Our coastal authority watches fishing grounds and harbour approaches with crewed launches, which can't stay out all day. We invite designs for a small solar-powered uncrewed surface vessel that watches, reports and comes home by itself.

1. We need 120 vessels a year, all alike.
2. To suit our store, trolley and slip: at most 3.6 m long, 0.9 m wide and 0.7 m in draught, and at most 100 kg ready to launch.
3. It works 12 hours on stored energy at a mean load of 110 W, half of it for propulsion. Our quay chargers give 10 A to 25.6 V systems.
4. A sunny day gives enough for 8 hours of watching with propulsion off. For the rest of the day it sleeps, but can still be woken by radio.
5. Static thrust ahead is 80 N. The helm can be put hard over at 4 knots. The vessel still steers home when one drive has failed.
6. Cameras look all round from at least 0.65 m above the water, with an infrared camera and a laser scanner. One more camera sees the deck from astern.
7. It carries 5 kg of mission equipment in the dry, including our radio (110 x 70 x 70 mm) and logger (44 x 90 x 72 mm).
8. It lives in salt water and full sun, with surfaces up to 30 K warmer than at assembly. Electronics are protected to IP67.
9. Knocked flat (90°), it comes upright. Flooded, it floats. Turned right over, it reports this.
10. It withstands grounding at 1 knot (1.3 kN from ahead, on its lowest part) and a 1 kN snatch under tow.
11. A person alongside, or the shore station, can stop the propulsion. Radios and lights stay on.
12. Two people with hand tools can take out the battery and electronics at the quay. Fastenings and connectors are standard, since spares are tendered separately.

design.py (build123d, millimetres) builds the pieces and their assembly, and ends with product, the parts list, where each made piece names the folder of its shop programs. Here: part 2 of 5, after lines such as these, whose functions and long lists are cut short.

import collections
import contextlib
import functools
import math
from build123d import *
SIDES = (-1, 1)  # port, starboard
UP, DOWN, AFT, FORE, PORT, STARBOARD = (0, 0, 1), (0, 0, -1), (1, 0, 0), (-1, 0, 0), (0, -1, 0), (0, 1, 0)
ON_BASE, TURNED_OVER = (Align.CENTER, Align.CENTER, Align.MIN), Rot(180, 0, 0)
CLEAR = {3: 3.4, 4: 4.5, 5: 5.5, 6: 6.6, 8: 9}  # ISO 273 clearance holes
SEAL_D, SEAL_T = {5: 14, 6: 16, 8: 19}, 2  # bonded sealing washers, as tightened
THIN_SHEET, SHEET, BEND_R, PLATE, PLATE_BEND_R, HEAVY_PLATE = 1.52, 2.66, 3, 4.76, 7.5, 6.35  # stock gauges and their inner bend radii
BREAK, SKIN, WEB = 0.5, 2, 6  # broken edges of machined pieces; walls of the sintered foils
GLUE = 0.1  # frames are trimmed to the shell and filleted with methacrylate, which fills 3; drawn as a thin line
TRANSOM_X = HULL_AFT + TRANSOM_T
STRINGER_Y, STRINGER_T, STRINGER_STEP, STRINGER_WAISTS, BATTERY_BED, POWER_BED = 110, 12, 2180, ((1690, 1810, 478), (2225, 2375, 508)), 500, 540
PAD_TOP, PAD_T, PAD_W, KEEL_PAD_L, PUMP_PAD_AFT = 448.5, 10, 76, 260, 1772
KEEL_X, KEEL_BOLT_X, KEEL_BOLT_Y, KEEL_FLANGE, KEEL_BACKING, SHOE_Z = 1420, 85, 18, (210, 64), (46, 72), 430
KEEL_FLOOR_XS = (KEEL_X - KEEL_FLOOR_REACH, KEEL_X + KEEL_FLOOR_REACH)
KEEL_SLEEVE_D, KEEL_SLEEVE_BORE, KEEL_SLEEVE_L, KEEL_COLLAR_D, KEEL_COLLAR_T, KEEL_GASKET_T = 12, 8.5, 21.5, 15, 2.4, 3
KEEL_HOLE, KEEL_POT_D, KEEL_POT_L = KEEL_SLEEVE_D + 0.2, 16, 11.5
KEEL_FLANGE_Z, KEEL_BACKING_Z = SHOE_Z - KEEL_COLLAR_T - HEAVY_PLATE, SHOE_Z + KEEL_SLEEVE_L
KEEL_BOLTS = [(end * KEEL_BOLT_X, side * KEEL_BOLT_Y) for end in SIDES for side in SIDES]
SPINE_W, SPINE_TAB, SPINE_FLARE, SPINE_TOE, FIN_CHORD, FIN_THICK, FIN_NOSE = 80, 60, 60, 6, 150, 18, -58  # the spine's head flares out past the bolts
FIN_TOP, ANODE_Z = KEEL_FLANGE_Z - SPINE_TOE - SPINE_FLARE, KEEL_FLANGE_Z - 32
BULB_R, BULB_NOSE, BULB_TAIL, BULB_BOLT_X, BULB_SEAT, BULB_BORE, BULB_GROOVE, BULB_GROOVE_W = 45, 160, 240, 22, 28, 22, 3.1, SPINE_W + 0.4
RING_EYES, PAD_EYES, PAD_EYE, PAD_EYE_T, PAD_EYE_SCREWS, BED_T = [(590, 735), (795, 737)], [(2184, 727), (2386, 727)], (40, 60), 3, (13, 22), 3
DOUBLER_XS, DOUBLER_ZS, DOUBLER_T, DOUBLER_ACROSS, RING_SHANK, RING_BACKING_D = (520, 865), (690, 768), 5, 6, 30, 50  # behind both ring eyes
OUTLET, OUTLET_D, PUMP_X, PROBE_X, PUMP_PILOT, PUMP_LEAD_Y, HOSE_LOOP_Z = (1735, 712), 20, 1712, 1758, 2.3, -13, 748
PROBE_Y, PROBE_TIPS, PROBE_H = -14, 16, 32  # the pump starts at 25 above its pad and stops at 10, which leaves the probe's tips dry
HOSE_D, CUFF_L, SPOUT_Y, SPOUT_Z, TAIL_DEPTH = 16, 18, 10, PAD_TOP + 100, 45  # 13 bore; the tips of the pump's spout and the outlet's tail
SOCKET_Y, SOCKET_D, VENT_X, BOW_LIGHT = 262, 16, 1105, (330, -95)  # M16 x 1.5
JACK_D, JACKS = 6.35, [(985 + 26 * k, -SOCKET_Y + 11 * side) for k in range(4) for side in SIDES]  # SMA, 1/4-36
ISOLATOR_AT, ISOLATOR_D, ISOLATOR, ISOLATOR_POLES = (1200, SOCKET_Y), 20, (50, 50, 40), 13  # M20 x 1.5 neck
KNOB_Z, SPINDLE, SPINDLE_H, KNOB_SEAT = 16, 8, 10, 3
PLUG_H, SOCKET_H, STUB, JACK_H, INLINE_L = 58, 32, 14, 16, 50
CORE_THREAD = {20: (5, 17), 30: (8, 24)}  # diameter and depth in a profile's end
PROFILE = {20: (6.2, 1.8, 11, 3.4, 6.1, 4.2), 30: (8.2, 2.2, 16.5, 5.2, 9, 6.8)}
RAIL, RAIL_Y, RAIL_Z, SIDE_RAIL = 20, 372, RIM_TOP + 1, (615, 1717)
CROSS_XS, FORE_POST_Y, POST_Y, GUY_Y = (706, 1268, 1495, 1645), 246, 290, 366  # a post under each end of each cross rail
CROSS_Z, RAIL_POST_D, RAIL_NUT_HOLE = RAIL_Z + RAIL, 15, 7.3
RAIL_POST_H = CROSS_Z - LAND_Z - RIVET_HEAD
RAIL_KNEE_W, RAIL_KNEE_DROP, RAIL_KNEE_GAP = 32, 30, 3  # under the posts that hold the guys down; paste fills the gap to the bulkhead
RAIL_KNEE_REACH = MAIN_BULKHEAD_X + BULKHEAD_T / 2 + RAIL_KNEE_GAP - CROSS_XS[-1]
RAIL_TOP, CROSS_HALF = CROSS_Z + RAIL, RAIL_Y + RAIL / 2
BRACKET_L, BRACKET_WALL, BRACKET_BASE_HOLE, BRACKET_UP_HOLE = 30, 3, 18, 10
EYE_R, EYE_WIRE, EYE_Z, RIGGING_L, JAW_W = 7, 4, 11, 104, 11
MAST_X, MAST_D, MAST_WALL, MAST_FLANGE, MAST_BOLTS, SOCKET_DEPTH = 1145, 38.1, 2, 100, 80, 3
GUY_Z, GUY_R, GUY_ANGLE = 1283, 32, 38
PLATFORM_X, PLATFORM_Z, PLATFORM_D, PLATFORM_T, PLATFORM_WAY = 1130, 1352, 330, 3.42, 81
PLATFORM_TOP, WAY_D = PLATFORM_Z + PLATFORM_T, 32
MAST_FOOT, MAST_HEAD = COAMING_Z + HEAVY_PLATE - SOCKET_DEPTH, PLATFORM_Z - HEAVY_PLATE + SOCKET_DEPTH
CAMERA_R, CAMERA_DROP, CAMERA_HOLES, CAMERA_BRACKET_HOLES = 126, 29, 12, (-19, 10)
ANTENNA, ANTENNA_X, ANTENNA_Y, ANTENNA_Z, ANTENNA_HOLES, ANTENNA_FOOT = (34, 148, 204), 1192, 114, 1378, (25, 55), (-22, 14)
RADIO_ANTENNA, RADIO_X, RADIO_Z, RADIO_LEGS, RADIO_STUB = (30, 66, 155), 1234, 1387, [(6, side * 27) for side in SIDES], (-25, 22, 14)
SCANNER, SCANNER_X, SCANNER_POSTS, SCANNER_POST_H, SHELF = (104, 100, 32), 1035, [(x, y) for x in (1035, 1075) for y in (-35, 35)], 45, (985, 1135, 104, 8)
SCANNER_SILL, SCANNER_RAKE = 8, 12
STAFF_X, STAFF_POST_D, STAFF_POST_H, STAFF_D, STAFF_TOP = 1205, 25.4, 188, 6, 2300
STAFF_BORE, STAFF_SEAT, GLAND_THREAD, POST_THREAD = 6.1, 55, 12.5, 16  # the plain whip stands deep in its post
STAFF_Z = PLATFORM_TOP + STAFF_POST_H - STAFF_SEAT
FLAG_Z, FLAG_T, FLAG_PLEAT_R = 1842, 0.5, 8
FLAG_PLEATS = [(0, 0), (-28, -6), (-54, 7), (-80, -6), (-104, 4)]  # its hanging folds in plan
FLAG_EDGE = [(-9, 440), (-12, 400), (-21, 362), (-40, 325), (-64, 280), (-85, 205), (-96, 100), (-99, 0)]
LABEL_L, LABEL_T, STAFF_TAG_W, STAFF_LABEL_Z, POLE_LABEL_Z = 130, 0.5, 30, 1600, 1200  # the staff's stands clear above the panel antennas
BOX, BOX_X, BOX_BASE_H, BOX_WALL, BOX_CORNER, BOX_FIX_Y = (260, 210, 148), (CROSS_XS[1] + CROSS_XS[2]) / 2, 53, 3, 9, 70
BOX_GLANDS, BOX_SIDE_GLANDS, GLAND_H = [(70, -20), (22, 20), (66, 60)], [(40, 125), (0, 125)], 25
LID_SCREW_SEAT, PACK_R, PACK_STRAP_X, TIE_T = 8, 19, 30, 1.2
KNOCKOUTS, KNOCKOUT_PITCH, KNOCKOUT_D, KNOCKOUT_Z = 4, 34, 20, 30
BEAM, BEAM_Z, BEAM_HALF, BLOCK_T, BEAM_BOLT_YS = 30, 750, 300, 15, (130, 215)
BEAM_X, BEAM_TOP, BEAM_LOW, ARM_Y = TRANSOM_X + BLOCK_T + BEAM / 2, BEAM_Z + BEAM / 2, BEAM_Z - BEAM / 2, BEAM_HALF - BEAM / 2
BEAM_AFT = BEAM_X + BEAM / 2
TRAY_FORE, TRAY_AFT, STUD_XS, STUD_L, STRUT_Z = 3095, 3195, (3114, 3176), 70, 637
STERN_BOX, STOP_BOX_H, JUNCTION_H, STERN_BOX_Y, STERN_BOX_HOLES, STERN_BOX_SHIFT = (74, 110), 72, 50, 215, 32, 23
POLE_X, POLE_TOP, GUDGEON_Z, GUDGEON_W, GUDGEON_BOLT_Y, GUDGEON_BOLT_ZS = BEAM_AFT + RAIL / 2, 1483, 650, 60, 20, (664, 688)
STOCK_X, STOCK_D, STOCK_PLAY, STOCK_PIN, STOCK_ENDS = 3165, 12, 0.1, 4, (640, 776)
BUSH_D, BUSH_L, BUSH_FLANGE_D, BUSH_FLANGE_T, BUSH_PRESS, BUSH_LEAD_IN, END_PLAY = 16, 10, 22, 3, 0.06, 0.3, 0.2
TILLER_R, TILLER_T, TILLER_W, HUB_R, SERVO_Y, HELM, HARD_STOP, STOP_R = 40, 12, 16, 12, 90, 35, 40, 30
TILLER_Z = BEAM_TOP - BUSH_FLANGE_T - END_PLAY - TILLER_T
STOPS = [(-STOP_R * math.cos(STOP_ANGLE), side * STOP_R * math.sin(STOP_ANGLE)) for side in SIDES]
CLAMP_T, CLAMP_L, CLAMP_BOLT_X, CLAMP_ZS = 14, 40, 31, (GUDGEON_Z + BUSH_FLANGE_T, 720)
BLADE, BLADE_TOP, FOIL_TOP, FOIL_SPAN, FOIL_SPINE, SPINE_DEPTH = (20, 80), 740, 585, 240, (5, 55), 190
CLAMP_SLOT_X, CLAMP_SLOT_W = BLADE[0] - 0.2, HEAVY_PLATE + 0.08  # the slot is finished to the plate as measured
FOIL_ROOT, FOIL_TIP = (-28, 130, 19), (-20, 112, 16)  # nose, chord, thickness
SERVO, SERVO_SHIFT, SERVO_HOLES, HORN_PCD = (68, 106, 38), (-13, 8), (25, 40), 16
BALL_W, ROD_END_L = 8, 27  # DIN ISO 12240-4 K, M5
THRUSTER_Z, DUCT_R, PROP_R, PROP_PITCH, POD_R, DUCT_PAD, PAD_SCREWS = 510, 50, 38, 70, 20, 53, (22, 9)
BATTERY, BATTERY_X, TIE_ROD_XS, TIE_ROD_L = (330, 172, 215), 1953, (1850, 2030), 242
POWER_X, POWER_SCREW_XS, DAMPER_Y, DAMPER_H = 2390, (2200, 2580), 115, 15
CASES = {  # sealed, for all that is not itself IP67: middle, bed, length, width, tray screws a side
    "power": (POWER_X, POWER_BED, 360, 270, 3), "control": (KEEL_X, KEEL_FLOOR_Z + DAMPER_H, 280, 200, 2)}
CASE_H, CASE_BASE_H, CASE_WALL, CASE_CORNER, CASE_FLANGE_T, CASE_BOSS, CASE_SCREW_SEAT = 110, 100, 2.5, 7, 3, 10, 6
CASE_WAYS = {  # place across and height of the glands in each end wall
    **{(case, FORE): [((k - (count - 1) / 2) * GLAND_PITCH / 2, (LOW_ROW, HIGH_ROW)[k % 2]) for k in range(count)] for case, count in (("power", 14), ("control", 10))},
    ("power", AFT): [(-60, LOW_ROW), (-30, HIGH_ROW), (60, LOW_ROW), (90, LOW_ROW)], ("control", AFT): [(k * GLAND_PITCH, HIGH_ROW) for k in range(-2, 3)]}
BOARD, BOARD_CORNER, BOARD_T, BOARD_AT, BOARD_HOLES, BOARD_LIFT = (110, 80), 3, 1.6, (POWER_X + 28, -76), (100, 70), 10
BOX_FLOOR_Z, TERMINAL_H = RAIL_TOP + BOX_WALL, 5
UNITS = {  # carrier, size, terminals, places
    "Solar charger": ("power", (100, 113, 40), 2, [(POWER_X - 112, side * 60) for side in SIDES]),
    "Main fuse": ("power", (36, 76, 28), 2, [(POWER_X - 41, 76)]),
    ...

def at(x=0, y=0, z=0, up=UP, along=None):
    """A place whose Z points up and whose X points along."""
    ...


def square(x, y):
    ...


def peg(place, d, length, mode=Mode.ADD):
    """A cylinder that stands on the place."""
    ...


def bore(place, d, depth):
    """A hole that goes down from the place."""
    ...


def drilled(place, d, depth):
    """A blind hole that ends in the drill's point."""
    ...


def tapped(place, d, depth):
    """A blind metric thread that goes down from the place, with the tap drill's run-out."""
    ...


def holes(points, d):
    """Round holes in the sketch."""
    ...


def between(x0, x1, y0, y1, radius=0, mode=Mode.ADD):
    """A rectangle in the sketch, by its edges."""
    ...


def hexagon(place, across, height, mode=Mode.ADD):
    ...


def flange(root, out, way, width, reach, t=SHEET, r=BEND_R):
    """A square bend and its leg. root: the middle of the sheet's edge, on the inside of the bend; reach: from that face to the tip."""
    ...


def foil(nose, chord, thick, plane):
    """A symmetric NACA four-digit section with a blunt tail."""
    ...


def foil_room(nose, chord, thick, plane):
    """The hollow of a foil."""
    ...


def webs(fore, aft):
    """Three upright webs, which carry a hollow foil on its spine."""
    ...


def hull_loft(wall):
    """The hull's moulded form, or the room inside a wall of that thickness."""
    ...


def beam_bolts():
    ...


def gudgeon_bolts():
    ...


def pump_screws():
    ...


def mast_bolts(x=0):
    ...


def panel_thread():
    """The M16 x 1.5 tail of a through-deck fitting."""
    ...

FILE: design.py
def make_socket(height):
    with BuildPart() as socket:
        peg(at(), 28, 3)
        peg(at(), 22, 12)
        peg(at(z=12), 28, 17)  # coupling ring, or cap
        chamfer(socket.edges().group_by(Axis.Z)[-1], 2)
        with BuildSketch(Plane.XY.offset(12)), PolarLocations(14.6, 12):
            Circle(1.6)
        extrude(amount=17, mode=Mode.SUBTRACT)
        if height > SOCKET_H:
            peg(at(z=29), 21, height - 41)
            with Locations((0, 0, height - 12)):
                Cone(10.5, 6, 12, align=ON_BASE)
        else:
            peg(at(z=29), 9, height - 29)
        panel_thread()
    return socket.part


def make_isolator():
    """Its shoulder bears on the deck's underside, Z = 0."""
    with BuildPart() as switch:
        Box(*ISOLATOR, align=(Align.CENTER, Align.CENTER, Align.MAX))
        fillet(switch.edges().filter_by(Axis.Z), 8)
        for end in SIDES:
            peg(at(end * ISOLATOR_POLES, 0, -ISOLATOR[2], DOWN), 10, TERMINAL_H)
        peg(at(), ISOLATOR_D, KNOB_Z)
        with Locations((0, 0, KNOB_Z)):
            Box(SPINDLE, SPINDLE, SPINDLE_H, align=ON_BASE)
        bore(at(z=KNOB_Z + SPINDLE_H), 4, SPINDLE_H)
    return switch.part


def make_isolator_knob():
    with BuildPart() as knob:
        peg(at(), 40, 8)
        with BuildSketch():
            SlotOverall(48, 14)
        extrude(amount=26)
        fillet(knob.edges().group_by(Axis.Z)[-1], 2)
        Box(SPINDLE + 0.1, SPINDLE + 0.1, SPINDLE_H, align=ON_BASE, mode=Mode.SUBTRACT)
        bore(at(z=26), CLEAR[4], 26)
        bore(at(z=26), 8.4, 26 - SPINDLE_H - KNOB_SEAT)
    return knob.part


def make_vent():
    with BuildPart() as vent:
        peg(at(z=8), 38, 18)
        fillet(vent.edges().group_by(Axis.Z)[-1], 5)
        hexagon(at(), 24, 8)
        panel_thread()
    return vent.part


def make_bow_light():
    with BuildPart() as light:
        peg(at(z=22), 32, 22)
        fillet(light.edges().group_by(Axis.Z)[-1], 4)
        peg(at(), 24, 3)
        peg(at(), 13, 22)
        panel_thread()
    return light.part


def make_gland(way=7):
    with BuildPart() as gland:
        hexagon(at(), 20, 4)
        peg(at(), 16, GLAND_H - 4)
        hexagon(at(z=7), 19, 11)
        with Locations((0, 0, 18)):
            Cone(9.4, 6.5, GLAND_H - 18, align=ON_BASE)
        peg(at(up=DOWN), SOCKET_D, 10)
        bore(at(z=GLAND_H), way, GLAND_H + 10)
    return gland.part


def make_lock_nut(d, across, height):
    with BuildPart() as nut:
        hexagon(at(), across, height)
        bore(at(z=height), d, height)
    return nut.part


def make_jack():
    with BuildPart() as jack:
        hexagon(at(), 11, 2.5)
        peg(at(z=-10), JACK_D, 18)
        hexagon(at(z=7), 8, JACK_H - 7)
    return jack.part


def make_inline_plug():
    with BuildPart() as plug:
        Cylinder(5.5, INLINE_L)
        chamfer(plug.edges().filter_by(GeomType.CIRCLE), 2)
        Cylinder(7, 16)
    return plug.part


# ---------------------------------------------------------------- hull fittings and keel

def make_ring_eye():
    with BuildPart() as eye:
        peg(at(), 34, 3)
        with Locations(at(z=18, up=AFT)):
            Torus(14, 3.5)
        peg(at(up=DOWN), 8, RING_SHANK)
    return eye.part


def make_pad_eye():
    with BuildPart() as eye:
        add(eye_plate(PAD_EYE_T))
        with Locations(at(z=16, up=AFT)):
            Torus(12, 3.5)
    return eye.part


def eye_plate(t):
    with BuildPart() as plate:
        with BuildSketch():
            RectangleRounded(*PAD_EYE, 5)
            holes(square(*PAD_EYE_SCREWS), CLEAR[5])
        extrude(amount=t)
    return plate.part


def make_eye_bed():
    return eye_plate(BED_T)


def make_eye_backing():
    return eye_plate(SHEET)


def ring(outside, inside, t):
    with BuildPart() as washer:
        peg(at(), outside, t)
        bore(at(z=t), inside, t)
    return washer.part


def make_seal(d):
    """Its rubber is squeezed in against the bolt."""
    return ring(SEAL_D[d], d, SEAL_T)


def make_ring_bed():
    return ring(34, CLEAR[8], BED_T)


def make_backing_bed():
    return ring(RING_BACKING_D, CLEAR[8], BED_T)


def make_ring_backing():
    return ring(RING_BACKING_D, CLEAR[8], SHEET)


def make_outlet_bed():
    return ring(34, OUTLET_D + 0.5, BED_T)


def make_outlet():
    with BuildPart() as outlet:
        peg(at(), 34, 4)
        fillet(outlet.edges().group_by(Axis.Z)[-1], 3)
        peg(at(up=DOWN), OUTLET_D, 22)
        peg(at(up=DOWN), 13, TAIL_DEPTH)  # hose tail, with the check valve in it
        bore(at(z=4), 9, 49)
    return outlet.part


def make_pump():
    with BuildPart() as pump:
        peg(at(), 46, 80)
        fillet(pump.edges().group_by(Axis.Z)[-1], 6)
        with BuildSketch():
            SlotOverall(70, 20, rotation=90)
            holes(pump_screws()[:2], 3.2)
        extrude(amount=3)
        with PolarLocations(23, 6), Locations((0, 0, 4)):  # strainer
            Box(6, 8, 6, mode=Mode.SUBTRACT)
        peg(at(0, SPOUT_Y, 80), 13, 20)
        peg(at(0, PUMP_LEAD_Y, 80), 8, TERMINAL_H)
    return pump.part


def make_hose_cuff():
    return ring(HOSE_D, 12.8, CUFF_L)


def make_hose_clip():
    with BuildPart() as clip:
        peg(at(z=-4.5), HOSE_D + 1.4, 9)
        with Locations((HOSE_D / 2 + 4, 0)):  # the worm's housing
            Box(8, 14, 9)
        bore(at(z=4.5), HOSE_D, 9)
    return clip.part


def make_leak_probe():
    with BuildPart() as probe:
        with BuildSketch():
            RectangleRounded(14, 44, 3)
            holes([(0, 0)], 3.2)
        extrude(amount=3)
        with BuildSketch(Plane.XZ.offset(-PROBE_Y)):  # post and head
            between(-5, 5, 0, PROBE_H)
            between(-5, 22, PROBE_H - 8, PROBE_H, 2)
        extrude(amount=6, both=True)
        for end in SIDES:
            peg(at(17, PROBE_Y + 3.5 * end, PROBE_TIPS), 2, PROBE_H - PROBE_TIPS)
        peg(at(0, PROBE_Y, PROBE_H), 8, TERMINAL_H)
    return probe.part


def make_keel_flange():
    with BuildPart() as plate:
        with BuildSketch():
            RectangleRounded(*KEEL_FLANGE, 12)
            Rectangle(SPINE_TAB + 0.3, HEAVY_PLATE + 0.3, mode=Mode.SUBTRACT)
            holes(KEEL_BOLTS, CLEAR[8])
        extrude(amount=HEAVY_PLATE)
    return plate.part


def keel_seat(t, hole):
    with BuildPart() as seat:
        with BuildSketch():
            RectangleRounded(*KEEL_FLANGE, 12)
            holes(KEEL_BOLTS, hole)
        extrude(amount=t)
    return seat.part


def make_keel_sleeve():
    """Its collar's shoulder is Z = 0, and its shank points to -Z."""
    with BuildPart() as sleeve:
        peg(at(up=DOWN), KEEL_SLEEVE_D, KEEL_SLEEVE_L)
        chamfer(sleeve.edges().group_by(Axis.Z)[0], BREAK)
        peg(at(), KEEL_COLLAR_D, KEEL_COLLAR_T)
        bore(at(z=KEEL_COLLAR_T), KEEL_SLEEVE_BORE, KEEL_COLLAR_T + KEEL_SLEEVE_L)
    return sleeve.part


def make_keel_bedding():
    """Paste round one pair of sleeves, struck off level with their ends; the pad's top is Z = 0."""
    with BuildPart() as paste:
        with BuildSketch():
            RectangleRounded(*KEEL_BACKING, 8)
        extrude(amount=KEEL_BACKING_Z - PAD_TOP)
        for side in SIDES:
            bolt = at(0, side * KEEL_BOLT_Y)
            peg(bolt * TURNED_OVER, KEEL_POT_D - 3 * GLUE, KEEL_POT_L)
            bore(bolt * Pos(0, 0, KEEL_BACKING_Z - PAD_TOP), KEEL_SLEEVE_D + GLUE, KEEL_SLEEVE_L)
    return paste.part


def make_keel_backing():
    with BuildPart() as plate:
        with BuildSketch():
            RectangleRounded(*KEEL_BACKING, 8)
            holes([(0, side * KEEL_BOLT_Y) for side in SIDES], CLEAR[8])
        extrude(amount=SHEET)
    return plate.part


def make_keel_gasket():
    return keel_seat(KEEL_GASKET_T, KEEL_COLLAR_D + 1)


def make_keel_shoe():
    """Bonded across the hull's seam, it gives the keel's gasket a flat face."""
    with BuildPart() as shoe:
        add(keel_seat(PAD_T, KEEL_HOLE))
        add(hull_loft(0).moved(Pos(-KEEL_X, 0, -SHOE_Z - GLUE)), mode=Mode.SUBTRACT)
    return shoe.part


def make_keel_spine():
    toe = SPINE_W / 2 + SPINE_FLARE
    with BuildPart() as spine:
        with BuildSketch() as outline:
            between(-SPINE_W / 2, SPINE_W / 2, 2, KEEL_FLANGE_Z)
            fillet(outline.vertices().group_by(Axis.Y)[0], 3)
            between(-toe, toe, FIN_TOP, KEEL_FLANGE_Z)
            with BuildSketch(mode=Mode.SUBTRACT), Locations((-toe, FIN_TOP), (toe, FIN_TOP)):
                Circle(SPINE_FLARE)
            between(-SPINE_TAB / 2, SPINE_TAB / 2, KEEL_FLANGE_Z, KEEL_FLANGE_Z + 4)
            holes([(0, ANODE_Z)], 6)
            holes([(end * BULB_BOLT_X, BULB_R) for end in SIDES], CLEAR[8])
        extrude(amount=HEAVY_PLATE)
    return spine.part


def bulb_plan(grow=0):
    """Half the bulb's outline, on its axis."""
    r = BULB_R + grow
    with BuildSketch() as plan:
        with BuildLine():
            EllipticalCenterArc((0, 0), BULB_NOSE + grow, r, start_angle=90, arc_size=90)
            TangentArc((0, r), (BULB_TAIL, r - 40), tangent=(1, 0))
            Polyline((BULB_TAIL, r - 40), (BULB_TAIL, 0), (-BULB_NOSE - grow, 0))
        make_face()
    return plan.sketch


def make_ballast_half():
    with BuildPart() as half:
        revolve(bulb_plan(), Axis.X, 180)
        Box(BULB_GROOVE_W, 3 * BULB_R, 2 * BULB_GROOVE, mode=Mode.SUBTRACT)
        for end in SIDES:
            bore(at(end * BULB_BOLT_X, 0, BULB_R), CLEAR[8], BULB_R)
            peg(at(end * BULB_BOLT_X, 0, BULB_SEAT), BULB_BORE, BULB_R, Mode.SUBTRACT)
    return half.part


def make_keel_fairing():
    with BuildPart() as fairing:
        extrude(foil(FIN_NOSE, FIN_CHORD, FIN_THICK, Plane.XY.offset(BULB_R + 20)), amount=FIN_TOP - BULB_R - 20, dir=UP)
        with BuildPart(mode=Mode.SUBTRACT):
            extrude(foil_room(FIN_NOSE, FIN_CHORD, FIN_THICK, Plane.XY), amount=KEEL_FLANGE_Z, dir=UP)
            webs(-SPINE_W / 2, SPINE_W / 2)
        with BuildPart(mode=Mode.SUBTRACT):
            revolve(bulb_plan(1).moved(Pos(0, 0, BULB_R)).rotate(Axis((0, 0, BULB_R), AFT), -90), Axis((0, 0, BULB_R), AFT))
        Box(SPINE_W + 0.4, HEAVY_PLATE + 0.4, KEEL_FLANGE_Z, align=ON_BASE, mode=Mode.SUBTRACT)
    return fairing.part


def make_anode():
    with BuildPart() as anode:
        Cone(22, 16, 10, align=ON_BASE)
        bore(at(z=10), CLEAR[6], 10)
    return anode.part


# ---------------------------------------------------------------- slot profiles and what joins them

def slot_points(size):
    slot, lip, chamber, straight, floor, _ = PROFILE[size]
    face = size / 2
    half = [(slot / 2, face + 1), (slot / 2, face - lip), (chamber / 2, face - lip), (chamber / 2, face - straight), (chamber / 2 - floor + straight, face - floor)]
    return [*((-x, y) for x, y in half), *half[::-1]]


def profile_section(size):
    with BuildSketch() as section_:
        RectangleRounded(size, size, size / 15)
        with PolarLocations(0, 4):
            Polygon(*slot_points(size), align=None, mode=Mode.SUBTRACT)
        Circle(PROFILE[size][-1] / 2, mode=Mode.SUBTRACT)
    return section_.sketch


def profile_cuts():
    """For each sawn profile: size, length, cross holes (along it, diameter, across X or Y) and the ends whose core is tapped."""
    box_holes = [(BEAM_HALF + side * STERN_BOX_Y + end * STERN_BOX_HOLES, CLEAR[5], "Y") for side in SIDES for end in SIDES]
    beam_holes = [*((BEAM_HALF + y, CLEAR[8], "X") for y, _ in beam_bolts()), *((BEAM_HALF + side * ARM_Y, CLEAR[8], "Y") for side in SIDES), *box_holes]
    return {
        "Side rail": (RAIL, SIDE_RAIL[1] - SIDE_RAIL[0], [], ()),
        "Cross rail": (RAIL, 2 * CROSS_HALF, [(CROSS_HALF + side * POST_Y, CLEAR[5], "Y") for side in SIDES], ()),
        "Fore rail": (RAIL, 2 * CROSS_HALF, [(CROSS_HALF + side * FORE_POST_Y, CLEAR[5], "Y") for side in SIDES], ()),
        "Stern pole": (RAIL, POLE_TOP - GUDGEON_Z, [], (0, 1)),
        "Stern beam": (BEAM, 2 * BEAM_HALF, beam_holes, ()),
        "Stern arm": (BEAM, TRAY_AFT - BEAM_AFT, [], ()),
        "Strut": (BEAM, BEAM_LOW - STRUT_Z, [], (0, 1)),
        "Box riser": (BEAM, STERN_BOX[1], [(STERN_BOX[1] / 2 + end * STERN_BOX_HOLES, CLEAR[5], "Y") for end in SIDES], ())}


def cross_hole(size, z, across):
    return at(0, 0, z, AFT if across == "X" else STARBOARD) * Pos(0, 0, size / 2)


def core_end(length, end):
    return at(0, 0, end * length, UP if end else DOWN)


def make_profile(name):
    size, length, cross_holes, tapped_ends = profile_cuts()[name]
    with BuildPart() as bar:
        extrude(profile_section(size), amount=length)
        for z, d, across in cross_holes:
            bore(cross_hole(size, z, across), d, size)
        for end in tapped_ends:
            bore(core_end(length, end), *CORE_THREAD[size])
    return bar.part


def make_t_nut(size):
    """M5, under the lips of a slot that runs along X, with the profile's face at Z = 0."""
    slot, lip, chamber, straight, floor, _ = PROFILE[size]
    low = min(floor - 0.8, 7)
    half = [(slot / 2 - 0.15, 0.8 - lip), (slot / 2 - 0.15, -lip), (chamber / 2 - 0.5, -lip), (chamber / 2 - 0.5, 0.1 - straight), (chamber / 2 - 0.4 - low + straight, -low)]
    with BuildPart() as nut:
        with BuildSketch(Plane.YZ):
            Polygon(*((-y, z) for y, z in half), *half[::-1], align=None)
        extrude(amount=size / 4, both=True)
        bore(at(), 5, floor)
    return nut.part


def make_corner_bracket():
    with BuildPart() as bracket:
        with BuildSketch(Plane.XZ):
            with BuildLine():
                Polyline((BRACKET_L, BRACKET_WALL), (BRACKET_L, 0), (0, 0), (0, RAIL), (BRACKET_WALL, RAIL))
                RadiusArc((BRACKET_WALL, RAIL), (BRACKET_L, BRACKET_WALL), BRACKET_L)
            make_face()
        extrude(amount=RAIL / 2, both=True)
        with Locations((BRACKET_WALL, 0, BRACKET_WALL)):
            Box(BRACKET_L, RAIL - 4, RAIL, align=(Align.MIN, Align.CENTER, Align.MIN), mode=Mode.SUBTRACT)
        bore(at(BRACKET_BASE_HOLE, 0, BRACKET_WALL), CLEAR[5], BRACKET_WALL)
        bore(at(BRACKET_WALL, 0, BRACKET_UP_HOLE, AFT), CLEAR[5], BRACKET_WALL)
    return bracket.part

def make_end_cap():
    with BuildPart() as cap:
        with BuildSketch():
            RectangleRounded(BEAM, BEAM, 2)
        extrude(amount=3)
        peg(at(up=DOWN), PROFILE[BEAM][-1] + 0.1, 8)  # over its crush ribs
    return cap.part


def make_rail_post():
    with BuildPart() as post:
        peg(at(), RAIL_POST_D, RAIL_POST_H)
        chamfer(post.edges().filter_by(GeomType.CIRCLE), BREAK)
        bore(at(z=RAIL_POST_H), CLEAR[5], RAIL_POST_H)
    return post.part


def make_rail_backing():
    with BuildPart() as plate:
        with BuildSketch():
            RectangleRounded(RAIL_KNEE_W, 60, 6)
            holes([(0, 0)], RAIL_NUT_HOLE)
        extrude(amount=SHEET)
    return plate.part


def make_rail_knee():
    """It lies under the deck and hooks over a bulkhead, with room to spare; paste bonds it to the far face."""
    root = RAIL_KNEE_REACH - BEND_R
    with BuildPart() as knee:
        with BuildSketch() as outline:
            between(-RAIL_KNEE_W / 2, root, -RAIL_KNEE_W / 2, RAIL_KNEE_W / 2)
            fillet(outline.vertices().group_by(Axis.X)[0], 6)
            holes([(0, 0)], RAIL_NUT_HOLE)
        extrude(amount=SHEET)
        flange((root, 0, 0), AFT, DOWN, RAIL_KNEE_W, RAIL_KNEE_DROP)
    return knee.part


def make_knee_bond():
    """The paste between a knee's leg and its bulkhead, in the knee's own frame."""
    with BuildPart() as paste:
        with BuildSketch(Plane.XY.offset(-BEND_R)):
            between(RAIL_KNEE_REACH - RAIL_KNEE_GAP, RAIL_KNEE_REACH, -RAIL_KNEE_W / 2, RAIL_KNEE_W / 2)
        extrude(amount=BEND_R - RAIL_KNEE_DROP)
    return paste.part


def make_guy_eye():
    """Its ring lies in the XZ plane."""
    with BuildPart() as eye:
        peg(at(), 12, 3)
        with Locations(at(z=EYE_Z, up=STARBOARD)):
            Torus(EYE_R, EYE_WIRE / 2)
        peg(at(up=DOWN), 5, 5.5)
    return eye.part


def make_rigging_screw():
    """Jaw and eye, M4; its pin lies along Y at the origin."""
    with BuildPart() as screw:
        with BuildSketch(Plane.XZ):
            between(-5, 5, -6, 18, 4)
        extrude(amount=JAW_W / 2, both=True)
        Box(12, EYE_WIRE + 0.2, 26, mode=Mode.SUBTRACT)
        with BuildSketch(Plane.XZ):
            between(-6.5, 6.5, 28, 82, 5)
            between(-3.5, 3.5, 35, 75, 2, Mode.SUBTRACT)
        extrude(amount=3.5, both=True)
        peg(at(z=16), 4, 28)
        peg(at(z=66), 4, 26)
        with Locations(at(z=RIGGING_L - 7, up=STARBOARD)):
            Torus(5.5, 1.5)
        peg(at(up=STARBOARD), 4.2, JAW_W, Mode.SUBTRACT)
        peg(at(up=PORT), 4, JAW_W, Mode.SUBTRACT)
    return screw.part


# ---------------------------------------------------------------- mast

def make_mast():
    return ring(MAST_D, MAST_D - 2 * MAST_WALL, MAST_HEAD - MAST_FOOT)


def mast_plate(bolt_d, middle_d):
    with BuildPart() as plate:
        with BuildSketch():
            RectangleRounded(MAST_FLANGE, MAST_FLANGE, 10)
            holes(mast_bolts(), bolt_d)
            if middle_d:
                holes([(0, 0)], middle_d)
        extrude(amount=HEAVY_PLATE)
    return plate.part


def make_mast_foot():
    return mast_plate(CLEAR[6], MAST_D + 0.2)


def make_mast_head():
    return mast_plate(6, MAST_D + 0.2)


def make_mast_backing():
    return mast_plate(6, 0)


def guy_holes():
    return square(GUY_R * math.cos(math.radians(GUY_ANGLE)), GUY_R * math.sin(math.radians(GUY_ANGLE)))


def make_guy_plate():
    with BuildPart() as plate:
        with BuildSketch() as outline:
            Circle(GUY_R - 5)
            with Locations(*guy_holes()):
                Circle(9)
            fillet(outline.vertices().filter_by(lambda v: abs(math.hypot(v.X, v.Y) - GUY_R + 5) < 0.01 and abs(v.Y) > 1), 4)
            holes(guy_holes(), 6)
            holes([(0, 0)], MAST_D + 0.2)
        extrude(amount=PLATE)
    return plate.part


def camera_stations():
    return [at(PLATFORM_X, 0, PLATFORM_Z) * Rot(0, 0, angle) * Pos(CAMERA_R, 0) for angle in (0, 90, 180, 270)]


def antenna_feet():
    return [at(ANTENNA_X - PLATE_BEND_R - PLATE, side * ANTENNA_Y, PLATFORM_TOP) for side in SIDES]


def bracket_bolts():
    """The M4 holes of the camera and antenna brackets."""
    return [*(place * Pos(CAMERA_BRACKET_HOLES[0], end * CAMERA_BRACKET_HOLES[1]) for place in camera_stations() for end in SIDES),
            *(place * Pos(ANTENNA_FOOT[0], end * ANTENNA_FOOT[1]) for place in antenna_feet() for end in SIDES)]


def platform_ways():
    """None lies ahead of the infrared camera."""
    return square(PLATFORM_WAY, PLATFORM_WAY)[1:]


def make_platform():
    with BuildPart() as platform:
        with BuildSketch():
            Circle(PLATFORM_D / 2)
            holes(platform_ways(), WAY_D)
            with Locations((-PLATFORM_X, 0)):
                holes([*mast_bolts(MAST_X), (STAFF_X, 0)], CLEAR[6])
                holes([*SCANNER_POSTS, *((RADIO_X + x, y) for x, y in RADIO_LEGS)], CLEAR[4])
                holes([*unit_holes("platform"), *unit_holes("hung")], CLEAR[3])
                holes([(p.position.X, p.position.Y) for p in bracket_bolts()], CLEAR[4])
        extrude(amount=PLATFORM_T)
    return platform.part


def make_grommet():
    """Its groove takes the platform, whose underside is Z = 0."""
    with BuildPart() as grommet:
        peg(at(), WAY_D, PLATFORM_T)
        for place in (at(up=DOWN), at(z=PLATFORM_T)):
            peg(place, WAY_D + 3, 2)
        bore(at(z=PLATFORM_T + 2), WAY_D - 7, PLATFORM_T + 4)
    return grommet.part


def make_camera_bracket():
    with BuildPart() as bracket:
        with BuildSketch():
            between(-28, 0, -20, 20)
            holes([(CAMERA_BRACKET_HOLES[0], end * CAMERA_BRACKET_HOLES[1]) for end in SIDES], CLEAR[4])
        extrude(amount=-SHEET)
        flange((0, 0, -SHEET), AFT, DOWN, 40, 50)
        for end in SIDES:
            bore(at(BEND_R + SHEET, end * CAMERA_HOLES, -CAMERA_DROP, AFT), CLEAR[3], SHEET)
        bore(at(BEND_R + SHEET, 0, -CAMERA_DROP - 10, AFT), 10, SHEET)  # the camera's lead
    return bracket.part


def make_mast_camera():
    """It looks along Z."""
    with BuildPart() as camera:
        Box(42, 42, 34, align=ON_BASE)
        fillet(camera.edges().filter_by(Axis.Z), 6)
        chamfer(camera.edges().group_by(Axis.Z)[-1], 2)
        peg(at(z=34), 28, 6)
        bore(at(z=40), 21, 2)
        for end in SIDES:
            bore(at(end * CAMERA_HOLES, 0, 0, DOWN), 3, 7)
    return camera.part


def make_antenna_bracket():
    with BuildPart() as bracket:
        with BuildSketch():
            between(-32, 0, -24, 24)
            holes([(ANTENNA_FOOT[0], end * ANTENNA_FOOT[1]) for end in SIDES], CLEAR[4])
        extrude(amount=PLATE)
        flange((0, 0, PLATE), AFT, UP, 48, 88, PLATE, PLATE_BEND_R)
        for z in ANTENNA_HOLES:
            bore(at(PLATE_BEND_R + PLATE, 0, ANTENNA_Z - PLATFORM_TOP + z, AFT), CLEAR[4], PLATE)
    return bracket.part


def make_antenna():
    thick, wide, high = ANTENNA
    with BuildPart() as antenna:
        with BuildSketch(Plane.YZ):
            between(-wide / 2, wide / 2, 0, high, 14)
        extrude(amount=thick)
        fillet(antenna.edges().group_by(Axis.X)[-1], 6)
        with BuildSketch(Plane.YZ.offset(thick)):
            between(18 - wide / 2, wide / 2 - 18, 18, high - 24, 6)
        extrude(amount=-4, mode=Mode.SUBTRACT)
        for side in SIDES:
            peg(at(PLATFORM_X + PLATFORM_WAY - ANTENNA_X, side * (ANTENNA_Y - PLATFORM_WAY), 0, DOWN), 9, 12)
        for z in ANTENNA_HOLES:
            bore(at(0, 0, z, FORE), 4, 9)
    return antenna.part


def make_radio_antenna():
    thick, _, _ = RADIO_ANTENNA
    with BuildPart() as antenna:
        Box(*RADIO_ANTENNA, align=ON_BASE)
        fillet(antenna.edges(), 4)
        for x, y in RADIO_LEGS:
            peg(at(x, y, PLATFORM_TOP - RADIO_Z), 9, RADIO_Z - PLATFORM_TOP + 4)
            bore(at(x, y, PLATFORM_TOP - RADIO_Z, DOWN), 4, 9)
        peg(at(*RADIO_STUB, AFT), 8, -RADIO_STUB[0] - thick / 2)
    return antenna.part


def make_scanner_shelf():
    fore, aft, width, t = SHELF
    with BuildPart() as shelf:
        with BuildSketch():
            between(fore - SCANNER_X, aft - SCANNER_X, -width / 2, width / 2, 8)
            holes([(x - SCANNER_X, y) for x, y in SCANNER_POSTS], CLEAR[4])
        extrude(amount=t)
    return shelf.part


def make_scanner():
    length, width, height = SCANNER
    with BuildPart() as scanner:
        Box(*SCANNER, align=ON_BASE)
        fillet(scanner.edges().filter_by(Axis.Z), 16)
        fillet(scanner.edges().group_by(Axis.Z)[-1], 7)
        with BuildSketch(Plane.XZ):  # the raked window
            Polygon((-length / 2, SCANNER_SILL), (SCANNER_RAKE - length / 2, height), (-length / 2, height), align=None)
        extrude(amount=width / 2, both=True, mode=Mode.SUBTRACT)
        for y in (-22, 0, 22):
            peg(at(length / 2, y, height / 2, AFT), 13, 20)
        peg(at(24, -width / 2, height / 2 + 2, PORT), 14, 2)
        for x, y in SCANNER_POSTS:
            bore(at(x - SCANNER_X, y, 0, DOWN), 4, 9)
    return scanner.part


def make_spacer():
    """Hexagon spacer, M4 male and female."""
    with BuildPart() as spacer:
        hexagon(at(), 8, SCANNER_POST_H)
        peg(at(z=SCANNER_POST_H), 4, SHELF[3] + 7)
        bore(at(up=DOWN), 4, 10)
    return spacer.part


def make_staff_post():
    with BuildPart() as post:
        peg(at(), STAFF_POST_D, STAFF_POST_H)
        chamfer(post.edges().filter_by(GeomType.CIRCLE), BREAK)
        tapped(at(up=DOWN), 6, POST_THREAD)
        tapped(at(z=STAFF_POST_H), SOCKET_D, GLAND_THREAD)
        drilled(at(z=STAFF_POST_H), STAFF_BORE, STAFF_SEAT)
    return post.part


def make_staff():
    with BuildPart() as staff:
        peg(at(), STAFF_D, STAFF_TOP - STAFF_Z)
    return staff.part


def make_staff_cap():
    with BuildPart() as cap:
        peg(at(z=-12), 10, 18)
        fillet(cap.edges().group_by(Axis.Z)[-1], 4)
        bore(at(), STAFF_D - 0.3, 12)
    return cap.part


def make_staff_label():
    """A sleeve on the staff, with a tag that is read from both sides."""
    r = (STAFF_D + GLUE) / 2
    with BuildPart() as label:
        with BuildSketch():
            Circle(r + LABEL_T)
            between(0, r + LABEL_T + STAFF_TAG_W, -LABEL_T, LABEL_T)
            Circle(r, mode=Mode.SUBTRACT)
        extrude(amount=LABEL_L)
    return label.part


def flag_fold():
    """The cloth's middle line in plan: once round the staff, then out in folds."""
    r = (STAFF_D + FLAG_T + GLUE) / 2
    with BuildLine() as fold:
        sleeve = CenterArc((0, 0), r, 205, 255)
        Line(sleeve @ 0 - sleeve % 0 * 1.5, sleeve @ 0)
        FilletPolyline(sleeve @ 1, sleeve @ 1 + sleeve % 1 * 9, *FLAG_PLEATS[1:], radius=FLAG_PLEAT_R)
    return fold.wire()


def flag_side():
    """Its outline as it hangs, seen from port."""
    with BuildSketch(Plane.XZ) as side:
        with BuildLine():
            Spline(*FLAG_EDGE)
            Polyline(FLAG_EDGE[-1], (-45, 24), (-9, 54), (9, 54), (9, FLAG_EDGE[0][1]), FLAG_EDGE[0])
        make_face()
    return side.sketch


def make_flag():
    with BuildPart() as flag:
        with BuildSketch():
            with BuildLine():
                add(flag_fold())
                offset(amount=FLAG_T / 2, kind=Kind.INTERSECTION)
            make_face()
        extrude(amount=FLAG_EDGE[0][1], dir=UP)
        extrude(flag_side(), amount=30, both=True, mode=Mode.INTERSECT)
    return flag.part


def make_tie(length, width, radius):
    """A cable tie, as drawn tight round that outline."""
    with BuildPart() as tie:
        with BuildSketch():
            RectangleRounded(length + 2 * TIE_T, width + 2 * TIE_T, radius + TIE_T)
            with Locations((0, -width / 2 - 3)):
                Rectangle(7, 5)
            RectangleRounded(length, width, radius, mode=Mode.SUBTRACT)
        extrude(amount=3, both=True)
    return tie.part


# ---------------------------------------------------------------- bought units and their carriers

def unit_screws(name):
    length, width, _ = UNITS[name][1]
    reach = max(max(length, width) / 2 - 12, 6)
    if UNITS[name][0] == "hung":
        return [(-reach, 0), (0, 0)]
    return [(end * reach, 0) if length >= width else (0, end * reach) for end in SIDES]


def unit_holes(carrier):
    return [(x + i, y + j) for name, (on, _, _, spots) in UNITS.items() if on == carrier for x, y in spots for i, j in unit_screws(name)]


def unit_terminals(name):
    carrier, (length, width, _), count, _ = UNITS[name]
    if carrier == "hung":
        return [(length * ((k + 0.5) / count - 0.5) * 0.9, 0) for k in range(count)]
    return [(length / 2 - 8, width * ((k + 0.5) / count - 0.5) * 0.9) for k in range(count)]


def make_unit(name, fins=0, lens=0):
    """A cased unit with two M3 holes in its base and a row of sockets on top."""
    length, width, height = UNITS[name][1]
    with BuildPart() as unit:
        Box(length, width, height, align=ON_BASE)
        fillet(unit.edges().filter_by(Axis.Z), 4)
        if fins:
            with Locations((-10, 0, height)), GridLocations(0, (width - 10) / fins, 1, fins):
                Box(length - 26, (width - 10) / fins - 2.5, 12, mode=Mode.SUBTRACT)
        if lens:
            peg(at(-length / 2, 0, height - 19, FORE), lens, 8)
        with Locations(*((x, y, height) for x, y in unit_terminals(name))):
            Box(8, 8, TERMINAL_H, align=ON_BASE)
        for x, y in unit_screws(name):
            bore(at(x, y, 0, DOWN), 3, 8)
    return unit.part


def make_payload_pack():
    length, width, height = UNITS["Payload pack"][1]
    with BuildPart() as pack:
        add(make_unit("Payload pack"))
        with BuildSketch(Plane.YZ):
            between(-width / 2, width / 2, 0, height + TERMINAL_H, PACK_R)
        extrude(amount=length, both=True, mode=Mode.INTERSECT)
        for end in SIDES:  # waists for the straps
            with BuildSketch(Plane.YZ.offset(end * PACK_STRAP_X)), Locations((0, height / 2)):
                Rectangle(width + 2, height + 2)
                RectangleRounded(width - 2 * TIE_T, height - 2 * TIE_T, PACK_R, mode=Mode.SUBTRACT)
            extrude(amount=3.5, both=True, mode=Mode.SUBTRACT)
    return pack.part


def battery_posts():
    return [(BATTERY[0] / 2 - 22, side * 62) for side in SIDES]


def make_battery():
    with BuildPart() as battery:
        Box(*BATTERY, align=ON_BASE)
        fillet(battery.edges().filter_by(Axis.Z), 8)
        chamfer(battery.edges().group_by(Axis.Z)[-1], 3)
        for x, y in battery_posts():
            peg(at(x, y, BATTERY[2]), 18, 10)
    return battery.part


def make_battery_tray():
    length, width, _ = BATTERY
    fore_rod, aft_rod = (x - BATTERY_X for x in TIE_ROD_XS)
    with BuildPart() as tray:
        with BuildSketch():
            Rectangle(length, width)
            for x in (fore_rod, aft_rod):
                between(x - 14, x + 14, -STRINGER_Y - 14, STRINGER_Y + 14, 5)
                holes([(x, side * STRINGER_Y) for side in SIDES], CLEAR[5])
            for x0, x1 in ((15 - length / 2, fore_rod - 22), (fore_rod + 22, aft_rod - 22), (aft_rod + 22, length / 2 - 15)):
                between(x0, x1, 24 - width / 2, width / 2 - 24, 10, Mode.SUBTRACT)
        extrude(amount=SHEET)
        for end in SIDES:
            flange((end * length / 2, 0, SHEET), (end, 0, 0), UP, width, 22)
            flange(((fore_rod + aft_rod) / 2, end * width / 2, SHEET), (0, end, 0), UP, aft_rod - fore_rod - 40, 22)
    return tray.part


def make_battery_bar():
    with BuildPart() as bar:
        with BuildSketch():
            SlotCenterToCenter(2 * STRINGER_Y, 24, rotation=90)
            holes([(0, side * STRINGER_Y) for side in SIDES], CLEAR[5])
        extrude(amount=PLATE)
    return bar.part


def board_holes():
    return square(BOARD_HOLES[0] / 2, BOARD_HOLES[1] / 2)


def tray_screws(case):
    _, _, length, width, count = CASES[case]
    return [((length - 60) * (k / (count - 1) - 0.5), side * (width / 2 - 11)) for k in range(count) for side in SIDES]


def board_screws():
    return [(BOARD_AT[0] + x, BOARD_AT[1] + y) for x, y in board_holes()]


def tray(case, more_holes=()):
    """The mounting plate on a case's bosses."""
    middle, _, length, width, _ = CASES[case]
    with BuildPart() as plate:
        with BuildSketch():
            RectangleRounded(length - 30, width - 10, 4)
            holes(tray_screws(case), CLEAR[4])
            with Locations((-middle, 0)):
                holes([*unit_holes(case), *more_holes], CLEAR[3])
                for on, (unit_length, unit_width, _), _, points in UNITS.values():
                    if on == case and min(unit_length, unit_width) >= 70:  # a window between the screws of each large unit
                        with Locations(*points):
                            RectangleRounded(unit_length - 42, unit_width - 42, 8, mode=Mode.SUBTRACT)
        extrude(amount=THIN_SHEET)
    return plate.part


def power_screws():
    return [(x, side * STRINGER_Y) for x in POWER_SCREW_XS for side in SIDES]


def damper_spots():
    return [(x, side * DAMPER_Y) for x in KEEL_FLOOR_XS for side in SIDES]


def make_power_tray():
    return tray("power", board_screws())


def make_control_tray():
    return tray("control")


def make_damper():
    with BuildPart() as damper:
        peg(at(), 15, DAMPER_H)
        peg(at(up=DOWN), 4, 7)
        bore(at(z=DAMPER_H), 4, 7)
    return damper.part


def make_power_board():
    with BuildPart() as board:
        with BuildSketch():
            RectangleRounded(*BOARD, BOARD_CORNER)
            holes(board_holes(), 3.2)
        extrude(amount=BOARD_T)
    return board.part


def make_board_spacer():
    with BuildPart() as spacer:
        hexagon(at(), 5.5, BOARD_LIFT)
        bore(at(z=BOARD_LIFT), 3, BOARD_LIFT)
    return spacer.part


def case_corners(case):
    _, _, length, width, _ = CASES[case]
    return square(length / 2 - CASE_CORNER, width / 2 - CASE_CORNER)


def case_feet(case):
    return [(x - CASES[case][0], y) for x, y in (power_screws() if case == "power" else damper_spots())]


def case_glands(case, end):
    """On the outside of that end wall, in the case's own frame."""
    return [at(end[0] * CASES[case][2] / 2, y, z, end) for y, z in CASE_WAYS[case, end]]


def case_shell(case, z0, z1, room0, room1):
    _, _, length, width, _ = CASES[case]
    with BuildSketch(Plane.XY.offset(z0)) as outside:
        RectangleRounded(length, width, CASE_CORNER)
    extrude(outside.sketch, amount=z1 - z0)
    with BuildSketch(Plane.XY.offset(room0)) as room:
        RectangleRounded(length - 2 * CASE_WALL, width - 2 * CASE_WALL, 2)
        with Locations(*square(length / 2, width / 2)):
            RectangleRounded(25, 25, 5, mode=Mode.SUBTRACT)
    extrude(room.sketch, amount=room1 - room0, mode=Mode.SUBTRACT)


def make_case(case):
    """It is screwed down by its flange, so that no hole enters its floor; the supplier bores the glands' holes."""
    foot_x, foot_y = case_feet(case)[-1]
    with BuildPart() as base:
        with BuildSketch():
            RectangleRounded(2 * foot_x + 18, 2 * foot_y + 18, 8)
            holes(case_feet(case), CLEAR[4])
        extrude(amount=CASE_FLANGE_T)
        case_shell(case, 0, CASE_BASE_H, CASE_WALL, CASE_BASE_H)
        for x, y in tray_screws(case):
            peg(at(x, y), 9, CASE_BOSS)
            bore(at(x, y, CASE_BOSS), 4, CASE_BOSS - CASE_WALL)
        for x, y in case_corners(case):
            bore(at(x, y, CASE_BASE_H), 4, 12)
        for gland in case_glands(case, FORE) + case_glands(case, AFT):
            bore(gland, SOCKET_D + 0.3, CASE_WALL)
    return base.part


def make_case_lid(case):
    with BuildPart() as lid:
        case_shell(case, CASE_BASE_H, CASE_H, CASE_BASE_H, CASE_H - CASE_WALL)
        for x, y in case_corners(case):
            bore(at(x, y, CASE_H), CLEAR[4], CASE_H - CASE_BASE_H)
            bore(at(x, y, CASE_H), 8.5, CASE_H - CASE_BASE_H - CASE_SCREW_SEAT)
    return lid.part


def box_corners():
    return square(BOX[0] / 2 - BOX_CORNER, BOX[1] / 2 - BOX_CORNER)


def box_fixings():
    return square((CROSS_XS[2] - CROSS_XS[1]) / 2, BOX_FIX_Y)


def box_shell(z0, z1, room0, room1):
    with BuildSketch(Plane.XY.offset(z0)) as outside:
        RectangleRounded(*BOX[:2], BOX_CORNER)
    extrude(outside.sketch, amount=z1 - z0)
    with BuildSketch(Plane.XY.offset(room0)) as room:
        RectangleRounded(BOX[0] - 2 * BOX_WALL, BOX[1] - 2 * BOX_WALL, 2)
        with Locations(*square(BOX[0] / 2 - 5, BOX[1] / 2 - 5)):
            RectangleRounded(20, 20, 6, mode=Mode.SUBTRACT)
    extrude(room.sketch, amount=room1 - room0, mode=Mode.SUBTRACT)


def make_box_base():
    with BuildPart() as base:
        box_shell(0, BOX_BASE_H, BOX_WALL, BOX_BASE_H)
        for x, y in box_corners():
            bore(at(x, y, BOX_BASE_H), 4, 12)
        for x, y in box_fixings():
            bore(at(x, y, BOX_WALL), CLEAR[5], BOX_WALL)
        for x, y in unit_holes("box"):
            bore(at(x - BOX_X, y, BOX_WALL), CLEAR[3], BOX_WALL)
        for side in SIDES:  # a row of closed knock-outs in each long side
            for k in range(KNOCKOUTS):
                bore(at((k - (KNOCKOUTS - 1) / 2) * KNOCKOUT_PITCH, side * BOX[1] / 2, KNOCKOUT_Z, (0, side, 0)), KNOCKOUT_D, 0.6)
    return base.part


def make_box_cover():
    with BuildPart() as cover:
        box_shell(BOX_BASE_H, BOX[2], BOX_BASE_H, BOX[2] - BOX_WALL)
        fillet(cover.edges().group_by(Axis.Z)[-1], 3)
        for x, y in box_corners():
            bore(at(x, y, BOX[2]), CLEAR[4], BOX[2] - BOX_BASE_H)
            bore(at(x, y, BOX[2]), 8.5, BOX[2] - BOX_BASE_H - LID_SCREW_SEAT)
        for x, y in BOX_GLANDS:
            bore(at(x, y, BOX[2]), SOCKET_D + 0.3, BOX_WALL)
        for y, z in BOX_SIDE_GLANDS:
            bore(at(-BOX[0] / 2, y, z, FORE), SOCKET_D + 0.3, BOX_WALL)
    return cover.part


def stern_box(height, outlets):
    """A sealed box over its two M5 feet, with a cable gland at each of the outlets."""
    with BuildPart() as box:
        with Locations((STERN_BOX_SHIFT, 0)):
            Box(*STERN_BOX, height, align=ON_BASE)
        fillet(box.edges().filter_by(Axis.Z), 7)
        fillet(box.edges().group_by(Axis.Z)[-1], 4)
        with BuildSketch(Plane.XY.offset(height - 18)), Locations((STERN_BOX_SHIFT, 0)):  # the lid's seam
            RectangleRounded(STERN_BOX[0] + 2, STERN_BOX[1] + 2, 8)
            RectangleRounded(STERN_BOX[0] - 1.6, STERN_BOX[1] - 1.6, 6.2, mode=Mode.SUBTRACT)
        extrude(amount=0.8, mode=Mode.SUBTRACT)
        with Locations((STERN_BOX_SHIFT, 0, 12)):
            Box(STERN_BOX[0] - 8, STERN_BOX[1] - 8, height - 16, align=ON_BASE, mode=Mode.SUBTRACT)
        for end in SIDES:
            bore(at(0, end * STERN_BOX_HOLES, 0, DOWN), 5, 10)
        for place in outlets:
            peg(place, 15, 12)
    return box.part


def make_stop_box():
    return stern_box(STOP_BOX_H, [at(STERN_BOX_SHIFT + STERN_BOX[0] / 2, 0, 18, AFT)])


def make_junction_box():
    return stern_box(JUNCTION_H, [at(x, -STERN_BOX[1] / 2, 18, PORT) for x in (POLE_X - BEAM_X, POLE_X - BEAM_X + 20)])


def make_stop_collar():
    return ring(30, 22, 14)


def make_stop_button():
    with BuildPart() as button:
        peg(at(z=18), 40, 20)
        fillet(button.edges().group_by(Axis.Z)[-1], 6)
        chamfer(button.edges().group_by(Axis.Z)[0], 4)
        peg(at(), 22, 18)  # 22 mm series, IEC 60947-5-5
    return button.part


# ---------------------------------------------------------------- steering

def servo_screws():
    return [(SERVO_SHIFT[0] + x, SERVO_SHIFT[1] + y) for x, y in square(*SERVO_HOLES)]


def horn_screws():
    return [(HORN_PCD / 2 * math.cos(math.radians(a)), HORN_PCD / 2 * math.sin(math.radians(a))) for a in (0, 120, 240)]


def make_stern_tray():
    fore, aft, edge = TRAY_FORE - STOCK_X + BEND_R + SHEET, TRAY_AFT - STOCK_X - BEND_R - SHEET, BEAM_HALF - 1
    with BuildPart() as plate:
        with BuildSketch():
            between(fore, aft, -edge, edge)
            holes([(0, 0)], BUSH_D)
            holes([(0, SERVO_Y)], 26)
            holes([(x, SERVO_Y + y) for x, y in servo_screws()], CLEAR[4])
            holes(STOPS, CLEAR[6])
            holes([(x - STOCK_X, side * ARM_Y) for x in STUD_XS for side in SIDES], CLEAR[5])
            holes([((fore + aft) / 2, y) for y in (-220, -150, -80, 210)], 56)
        extrude(amount=SHEET)
        for end, x in zip(SIDES, (fore, aft)):
            flange((x, 0, 0), (end, 0, 0), DOWN, 2 * ARM_Y - BEAM - 8, 16)
        for side in SIDES:
            flange(((fore + aft) / 2, side * edge, 0), (0, side, 0), DOWN, aft - fore, 34)
    return plate.part


def make_gudgeon():
    root, edge = TRANSOM_X - STOCK_X + SHEET + BEND_R, GUDGEON_W / 2
    with BuildPart() as gudgeon:
        with BuildSketch():
            with BuildLine():
                Polyline((0, 15), (-26, edge), (root, edge), (root, -edge), (-26, -edge), (0, -15))
                ThreePointArc((0, -15), (15, 0), (0, 15))
            make_face()
            holes([(0, 0)], BUSH_D)
            holes([(POLE_X - STOCK_X, 0)], CLEAR[5])
        extrude(amount=SHEET, dir=DOWN)
        flange((root, 0, 0), FORE, UP, GUDGEON_W, 48)
        for side in SIDES:
            flange(((root + 12 - 26) / 2, side * edge, -SHEET), (0, side, 0), DOWN, -26 - root - 12, 36)
        for y, z in gudgeon_bolts():
            bore(at(root - BEND_R, y, z - GUDGEON_Z, AFT), CLEAR[6], SHEET)
    return gudgeon.part


def make_bush():
    """Its flange bears on Z = 0."""
    with BuildPart() as bush:
        peg(at(z=-BUSH_L), BUSH_D + BUSH_PRESS, BUSH_L)
        chamfer(bush.edges().group_by(Axis.Z)[0], BREAK)
        peg(at(), BUSH_FLANGE_D, BUSH_FLANGE_T)
        bore(at(z=BUSH_FLANGE_T), STOCK_D, BUSH_L + BUSH_FLANGE_T)
        chamfer([edge for edge in bush.edges().filter_by(GeomType.CIRCLE) if abs(edge.radius - STOCK_D / 2) < 0.01], BUSH_LEAD_IN)
    return bush.part


def stock_pin_heights():
    return [*(z + CLAMP_T / 2 for z in CLAMP_ZS), TILLER_Z + TILLER_T / 2]


def pin_hole(z):
    """Place, diameter and depth of a cross pin's hole, in a hub or in the stock."""
    return at(0, -HUB_R, z, PORT), STOCK_PIN, 2 * HUB_R


def make_stock():
    with BuildPart() as stock:
        peg(at(), STOCK_D - STOCK_PLAY, STOCK_ENDS[1] - STOCK_ENDS[0])
        chamfer(stock.edges().filter_by(GeomType.CIRCLE), BREAK)
        for z in stock_pin_heights():
            bore(*pin_hole(z - STOCK_ENDS[0]))
    return stock.part


def make_spring_pin():
    """ISO 8752, as sprung into its hole."""
    with BuildPart() as pin:
        peg(at(up=DOWN), STOCK_PIN + 0.04, 2 * HUB_R)
        chamfer(pin.edges().filter_by(GeomType.CIRCLE), 0.3)
        bore(at(), STOCK_PIN - 1.6, 2 * HUB_R)
    return pin.part


def clamp_bolt_hole():
    return at(CLAMP_BOLT_X, HUB_R, CLAMP_T / 2, STARBOARD), CLEAR[5], 2 * HUB_R


def stock_bore(part, t):
    """The reamed seat on the stock, its lead-in, and the hole of the cross pin."""
    bore(at(z=t), STOCK_D, t)
    chamfer(part.faces().sort_by(Axis.Z)[-1].inner_wires().sort_by(SortBy.LENGTH)[-1].edges(), BREAK)
    bore(*pin_hole(t / 2))


def make_tiller():
    with BuildPart() as tiller:
        with BuildSketch():
            with BuildLine():
                FilletPolyline((-TILLER_R, TILLER_W / 2), (-20, TILLER_W / 2), (-12, HUB_R), (HUB_R, HUB_R), (HUB_R, 0), radius=5)
                CenterArc((-TILLER_R, 0), TILLER_W / 2, 90, 90)
                mirror(about=Plane.XZ)
            make_face()
            holes([(-TILLER_R, 0)], 5)
        extrude(amount=TILLER_T)
        stock_bore(tiller, TILLER_T)
    return tiller.part


def make_rudder_clamp():
    with BuildPart() as clamp:
        with BuildSketch() as outline:
            between(0, CLAMP_L, -HUB_R, HUB_R)
            fillet(outline.vertices().group_by(Axis.X)[-1], 3)
            Circle(HUB_R)
            SlotCenterPoint((CLAMP_L, 0), (CLAMP_SLOT_X, 0), CLAMP_SLOT_W, mode=Mode.SUBTRACT)
        extrude(amount=CLAMP_T)
        stock_bore(clamp, CLAMP_T)
        bore(*clamp_bolt_hole())
    return clamp.part


def make_rudder_plate():
    with BuildPart() as plate:
        with BuildSketch() as outline:
            between(*BLADE, 0, BLADE_TOP - FOIL_TOP)
            between(*FOIL_SPINE, -SPINE_DEPTH, 0)
            between(FOIL_SPINE[0], BLADE[0], 0, 12)
            fillet([*outline.vertices().group_by(Axis.Y)[0], *outline.vertices().group_by(Axis.Y)[-1]], 5)
            holes([(CLAMP_BOLT_X, z + CLAMP_T / 2 - FOIL_TOP) for z in CLAMP_ZS], CLEAR[5])
            holes([(sum(FOIL_SPINE) / 2, 25 + 35 * k - SPINE_DEPTH) for k in range(4)], 28)
        extrude(amount=HEAVY_PLATE)
    return plate.part


def make_rudder_foil():
    with BuildPart() as blade:
        loft([foil(*FOIL_ROOT, Plane.XY), foil(*FOIL_TIP, Plane.XY.offset(-FOIL_SPAN))])
        with BuildPart(mode=Mode.SUBTRACT):
            loft([foil_room(*FOIL_ROOT, Plane.XY.offset(-SKIN)), foil_room(*FOIL_TIP, Plane.XY.offset(SKIN - FOIL_SPAN))])
            webs(*FOIL_SPINE)
        with BuildSketch():
            between(FOIL_SPINE[0] - 0.2, FOIL_SPINE[1] + 0.2, -HEAVY_PLATE / 2 - 0.2, HEAVY_PLATE / 2 + 0.2)
        extrude(amount=-SPINE_DEPTH - 1, mode=Mode.SUBTRACT)
        for x in (-6, 17, 42, 61):  # each cell drains at the tip
            bore(at(x, 0, -FOIL_SPAN, DOWN), 4, 2 * SKIN)
    return blade.part


def make_servo_case():
    with BuildPart() as case:
        with Locations(SERVO_SHIFT):
            Box(*SERVO, align=ON_BASE)
        fillet(case.edges().filter_by(Axis.Z), 6)
        chamfer(case.edges().group_by(Axis.Z)[-1], 2)
        bore(at(up=DOWN), 12.1, 20)
        for x, y in servo_screws():
            bore(at(x, y, 0, DOWN), 4, 9)
        peg(at(SERVO_SHIFT[0] + SERVO[0] / 2, 30, SERVO[2] / 2, AFT), 13, 10)
    return case.part


def make_servo_output():
    low = TILLER_Z + HEAVY_PLATE - BEAM_TOP - SHEET
    with BuildPart() as output:
        peg(at(z=low), 24, -low - 0.2)
        peg(at(z=low), 12, 19.9 - low)
        for x, y in horn_screws():
            bore(at(x, y, low, DOWN), 3, 8)
    return output.part


def make_servo_horn():
    with BuildPart() as horn:
        with BuildSketch() as outline:
            Circle(HUB_R + 4)
            SlotCenterPoint((-TILLER_R / 2, 0), (0, 0), TILLER_W)
            fillet(outline.vertices().filter_by(lambda v: -HUB_R - 4 < v.X < 0), 6)
            holes(horn_screws(), CLEAR[3])
            holes([(-TILLER_R, 0)], 5)
        extrude(amount=HEAVY_PLATE)
    return horn.part


def make_rod_end():
    """The housing; its shank points along X."""
    with BuildPart() as end:
        Cylinder(9, 6)
        peg(at(7, 0, 0, AFT), 7.5, ROD_END_L - 7)
        hexagon(at(ROD_END_L - 5, 0, 0, AFT), 9, 5)
        Sphere(5.6, mode=Mode.SUBTRACT)
        bore(at(ROD_END_L, 0, 0, AFT), 5, 12)
    return end.part

def make_rod_ball():
    with BuildPart() as ball:
        Sphere(5.55)
        Box(12, 12, BALL_W, mode=Mode.INTERSECT)
        Cylinder(2.52, BALL_W, mode=Mode.SUBTRACT)
    return ball.part


# ---------------------------------------------------------------- thrusters: the axis is X, and the water leaves toward +X

def axial(x, y=0, z=0, way=AFT):
    return at(x, y, z, way)


def radial(angle):
    """Z points outward at that angle about the axis, X stays aft."""
    return Rot(angle, 0, 0)


def pad_screws():
    return square(*PAD_SCREWS)
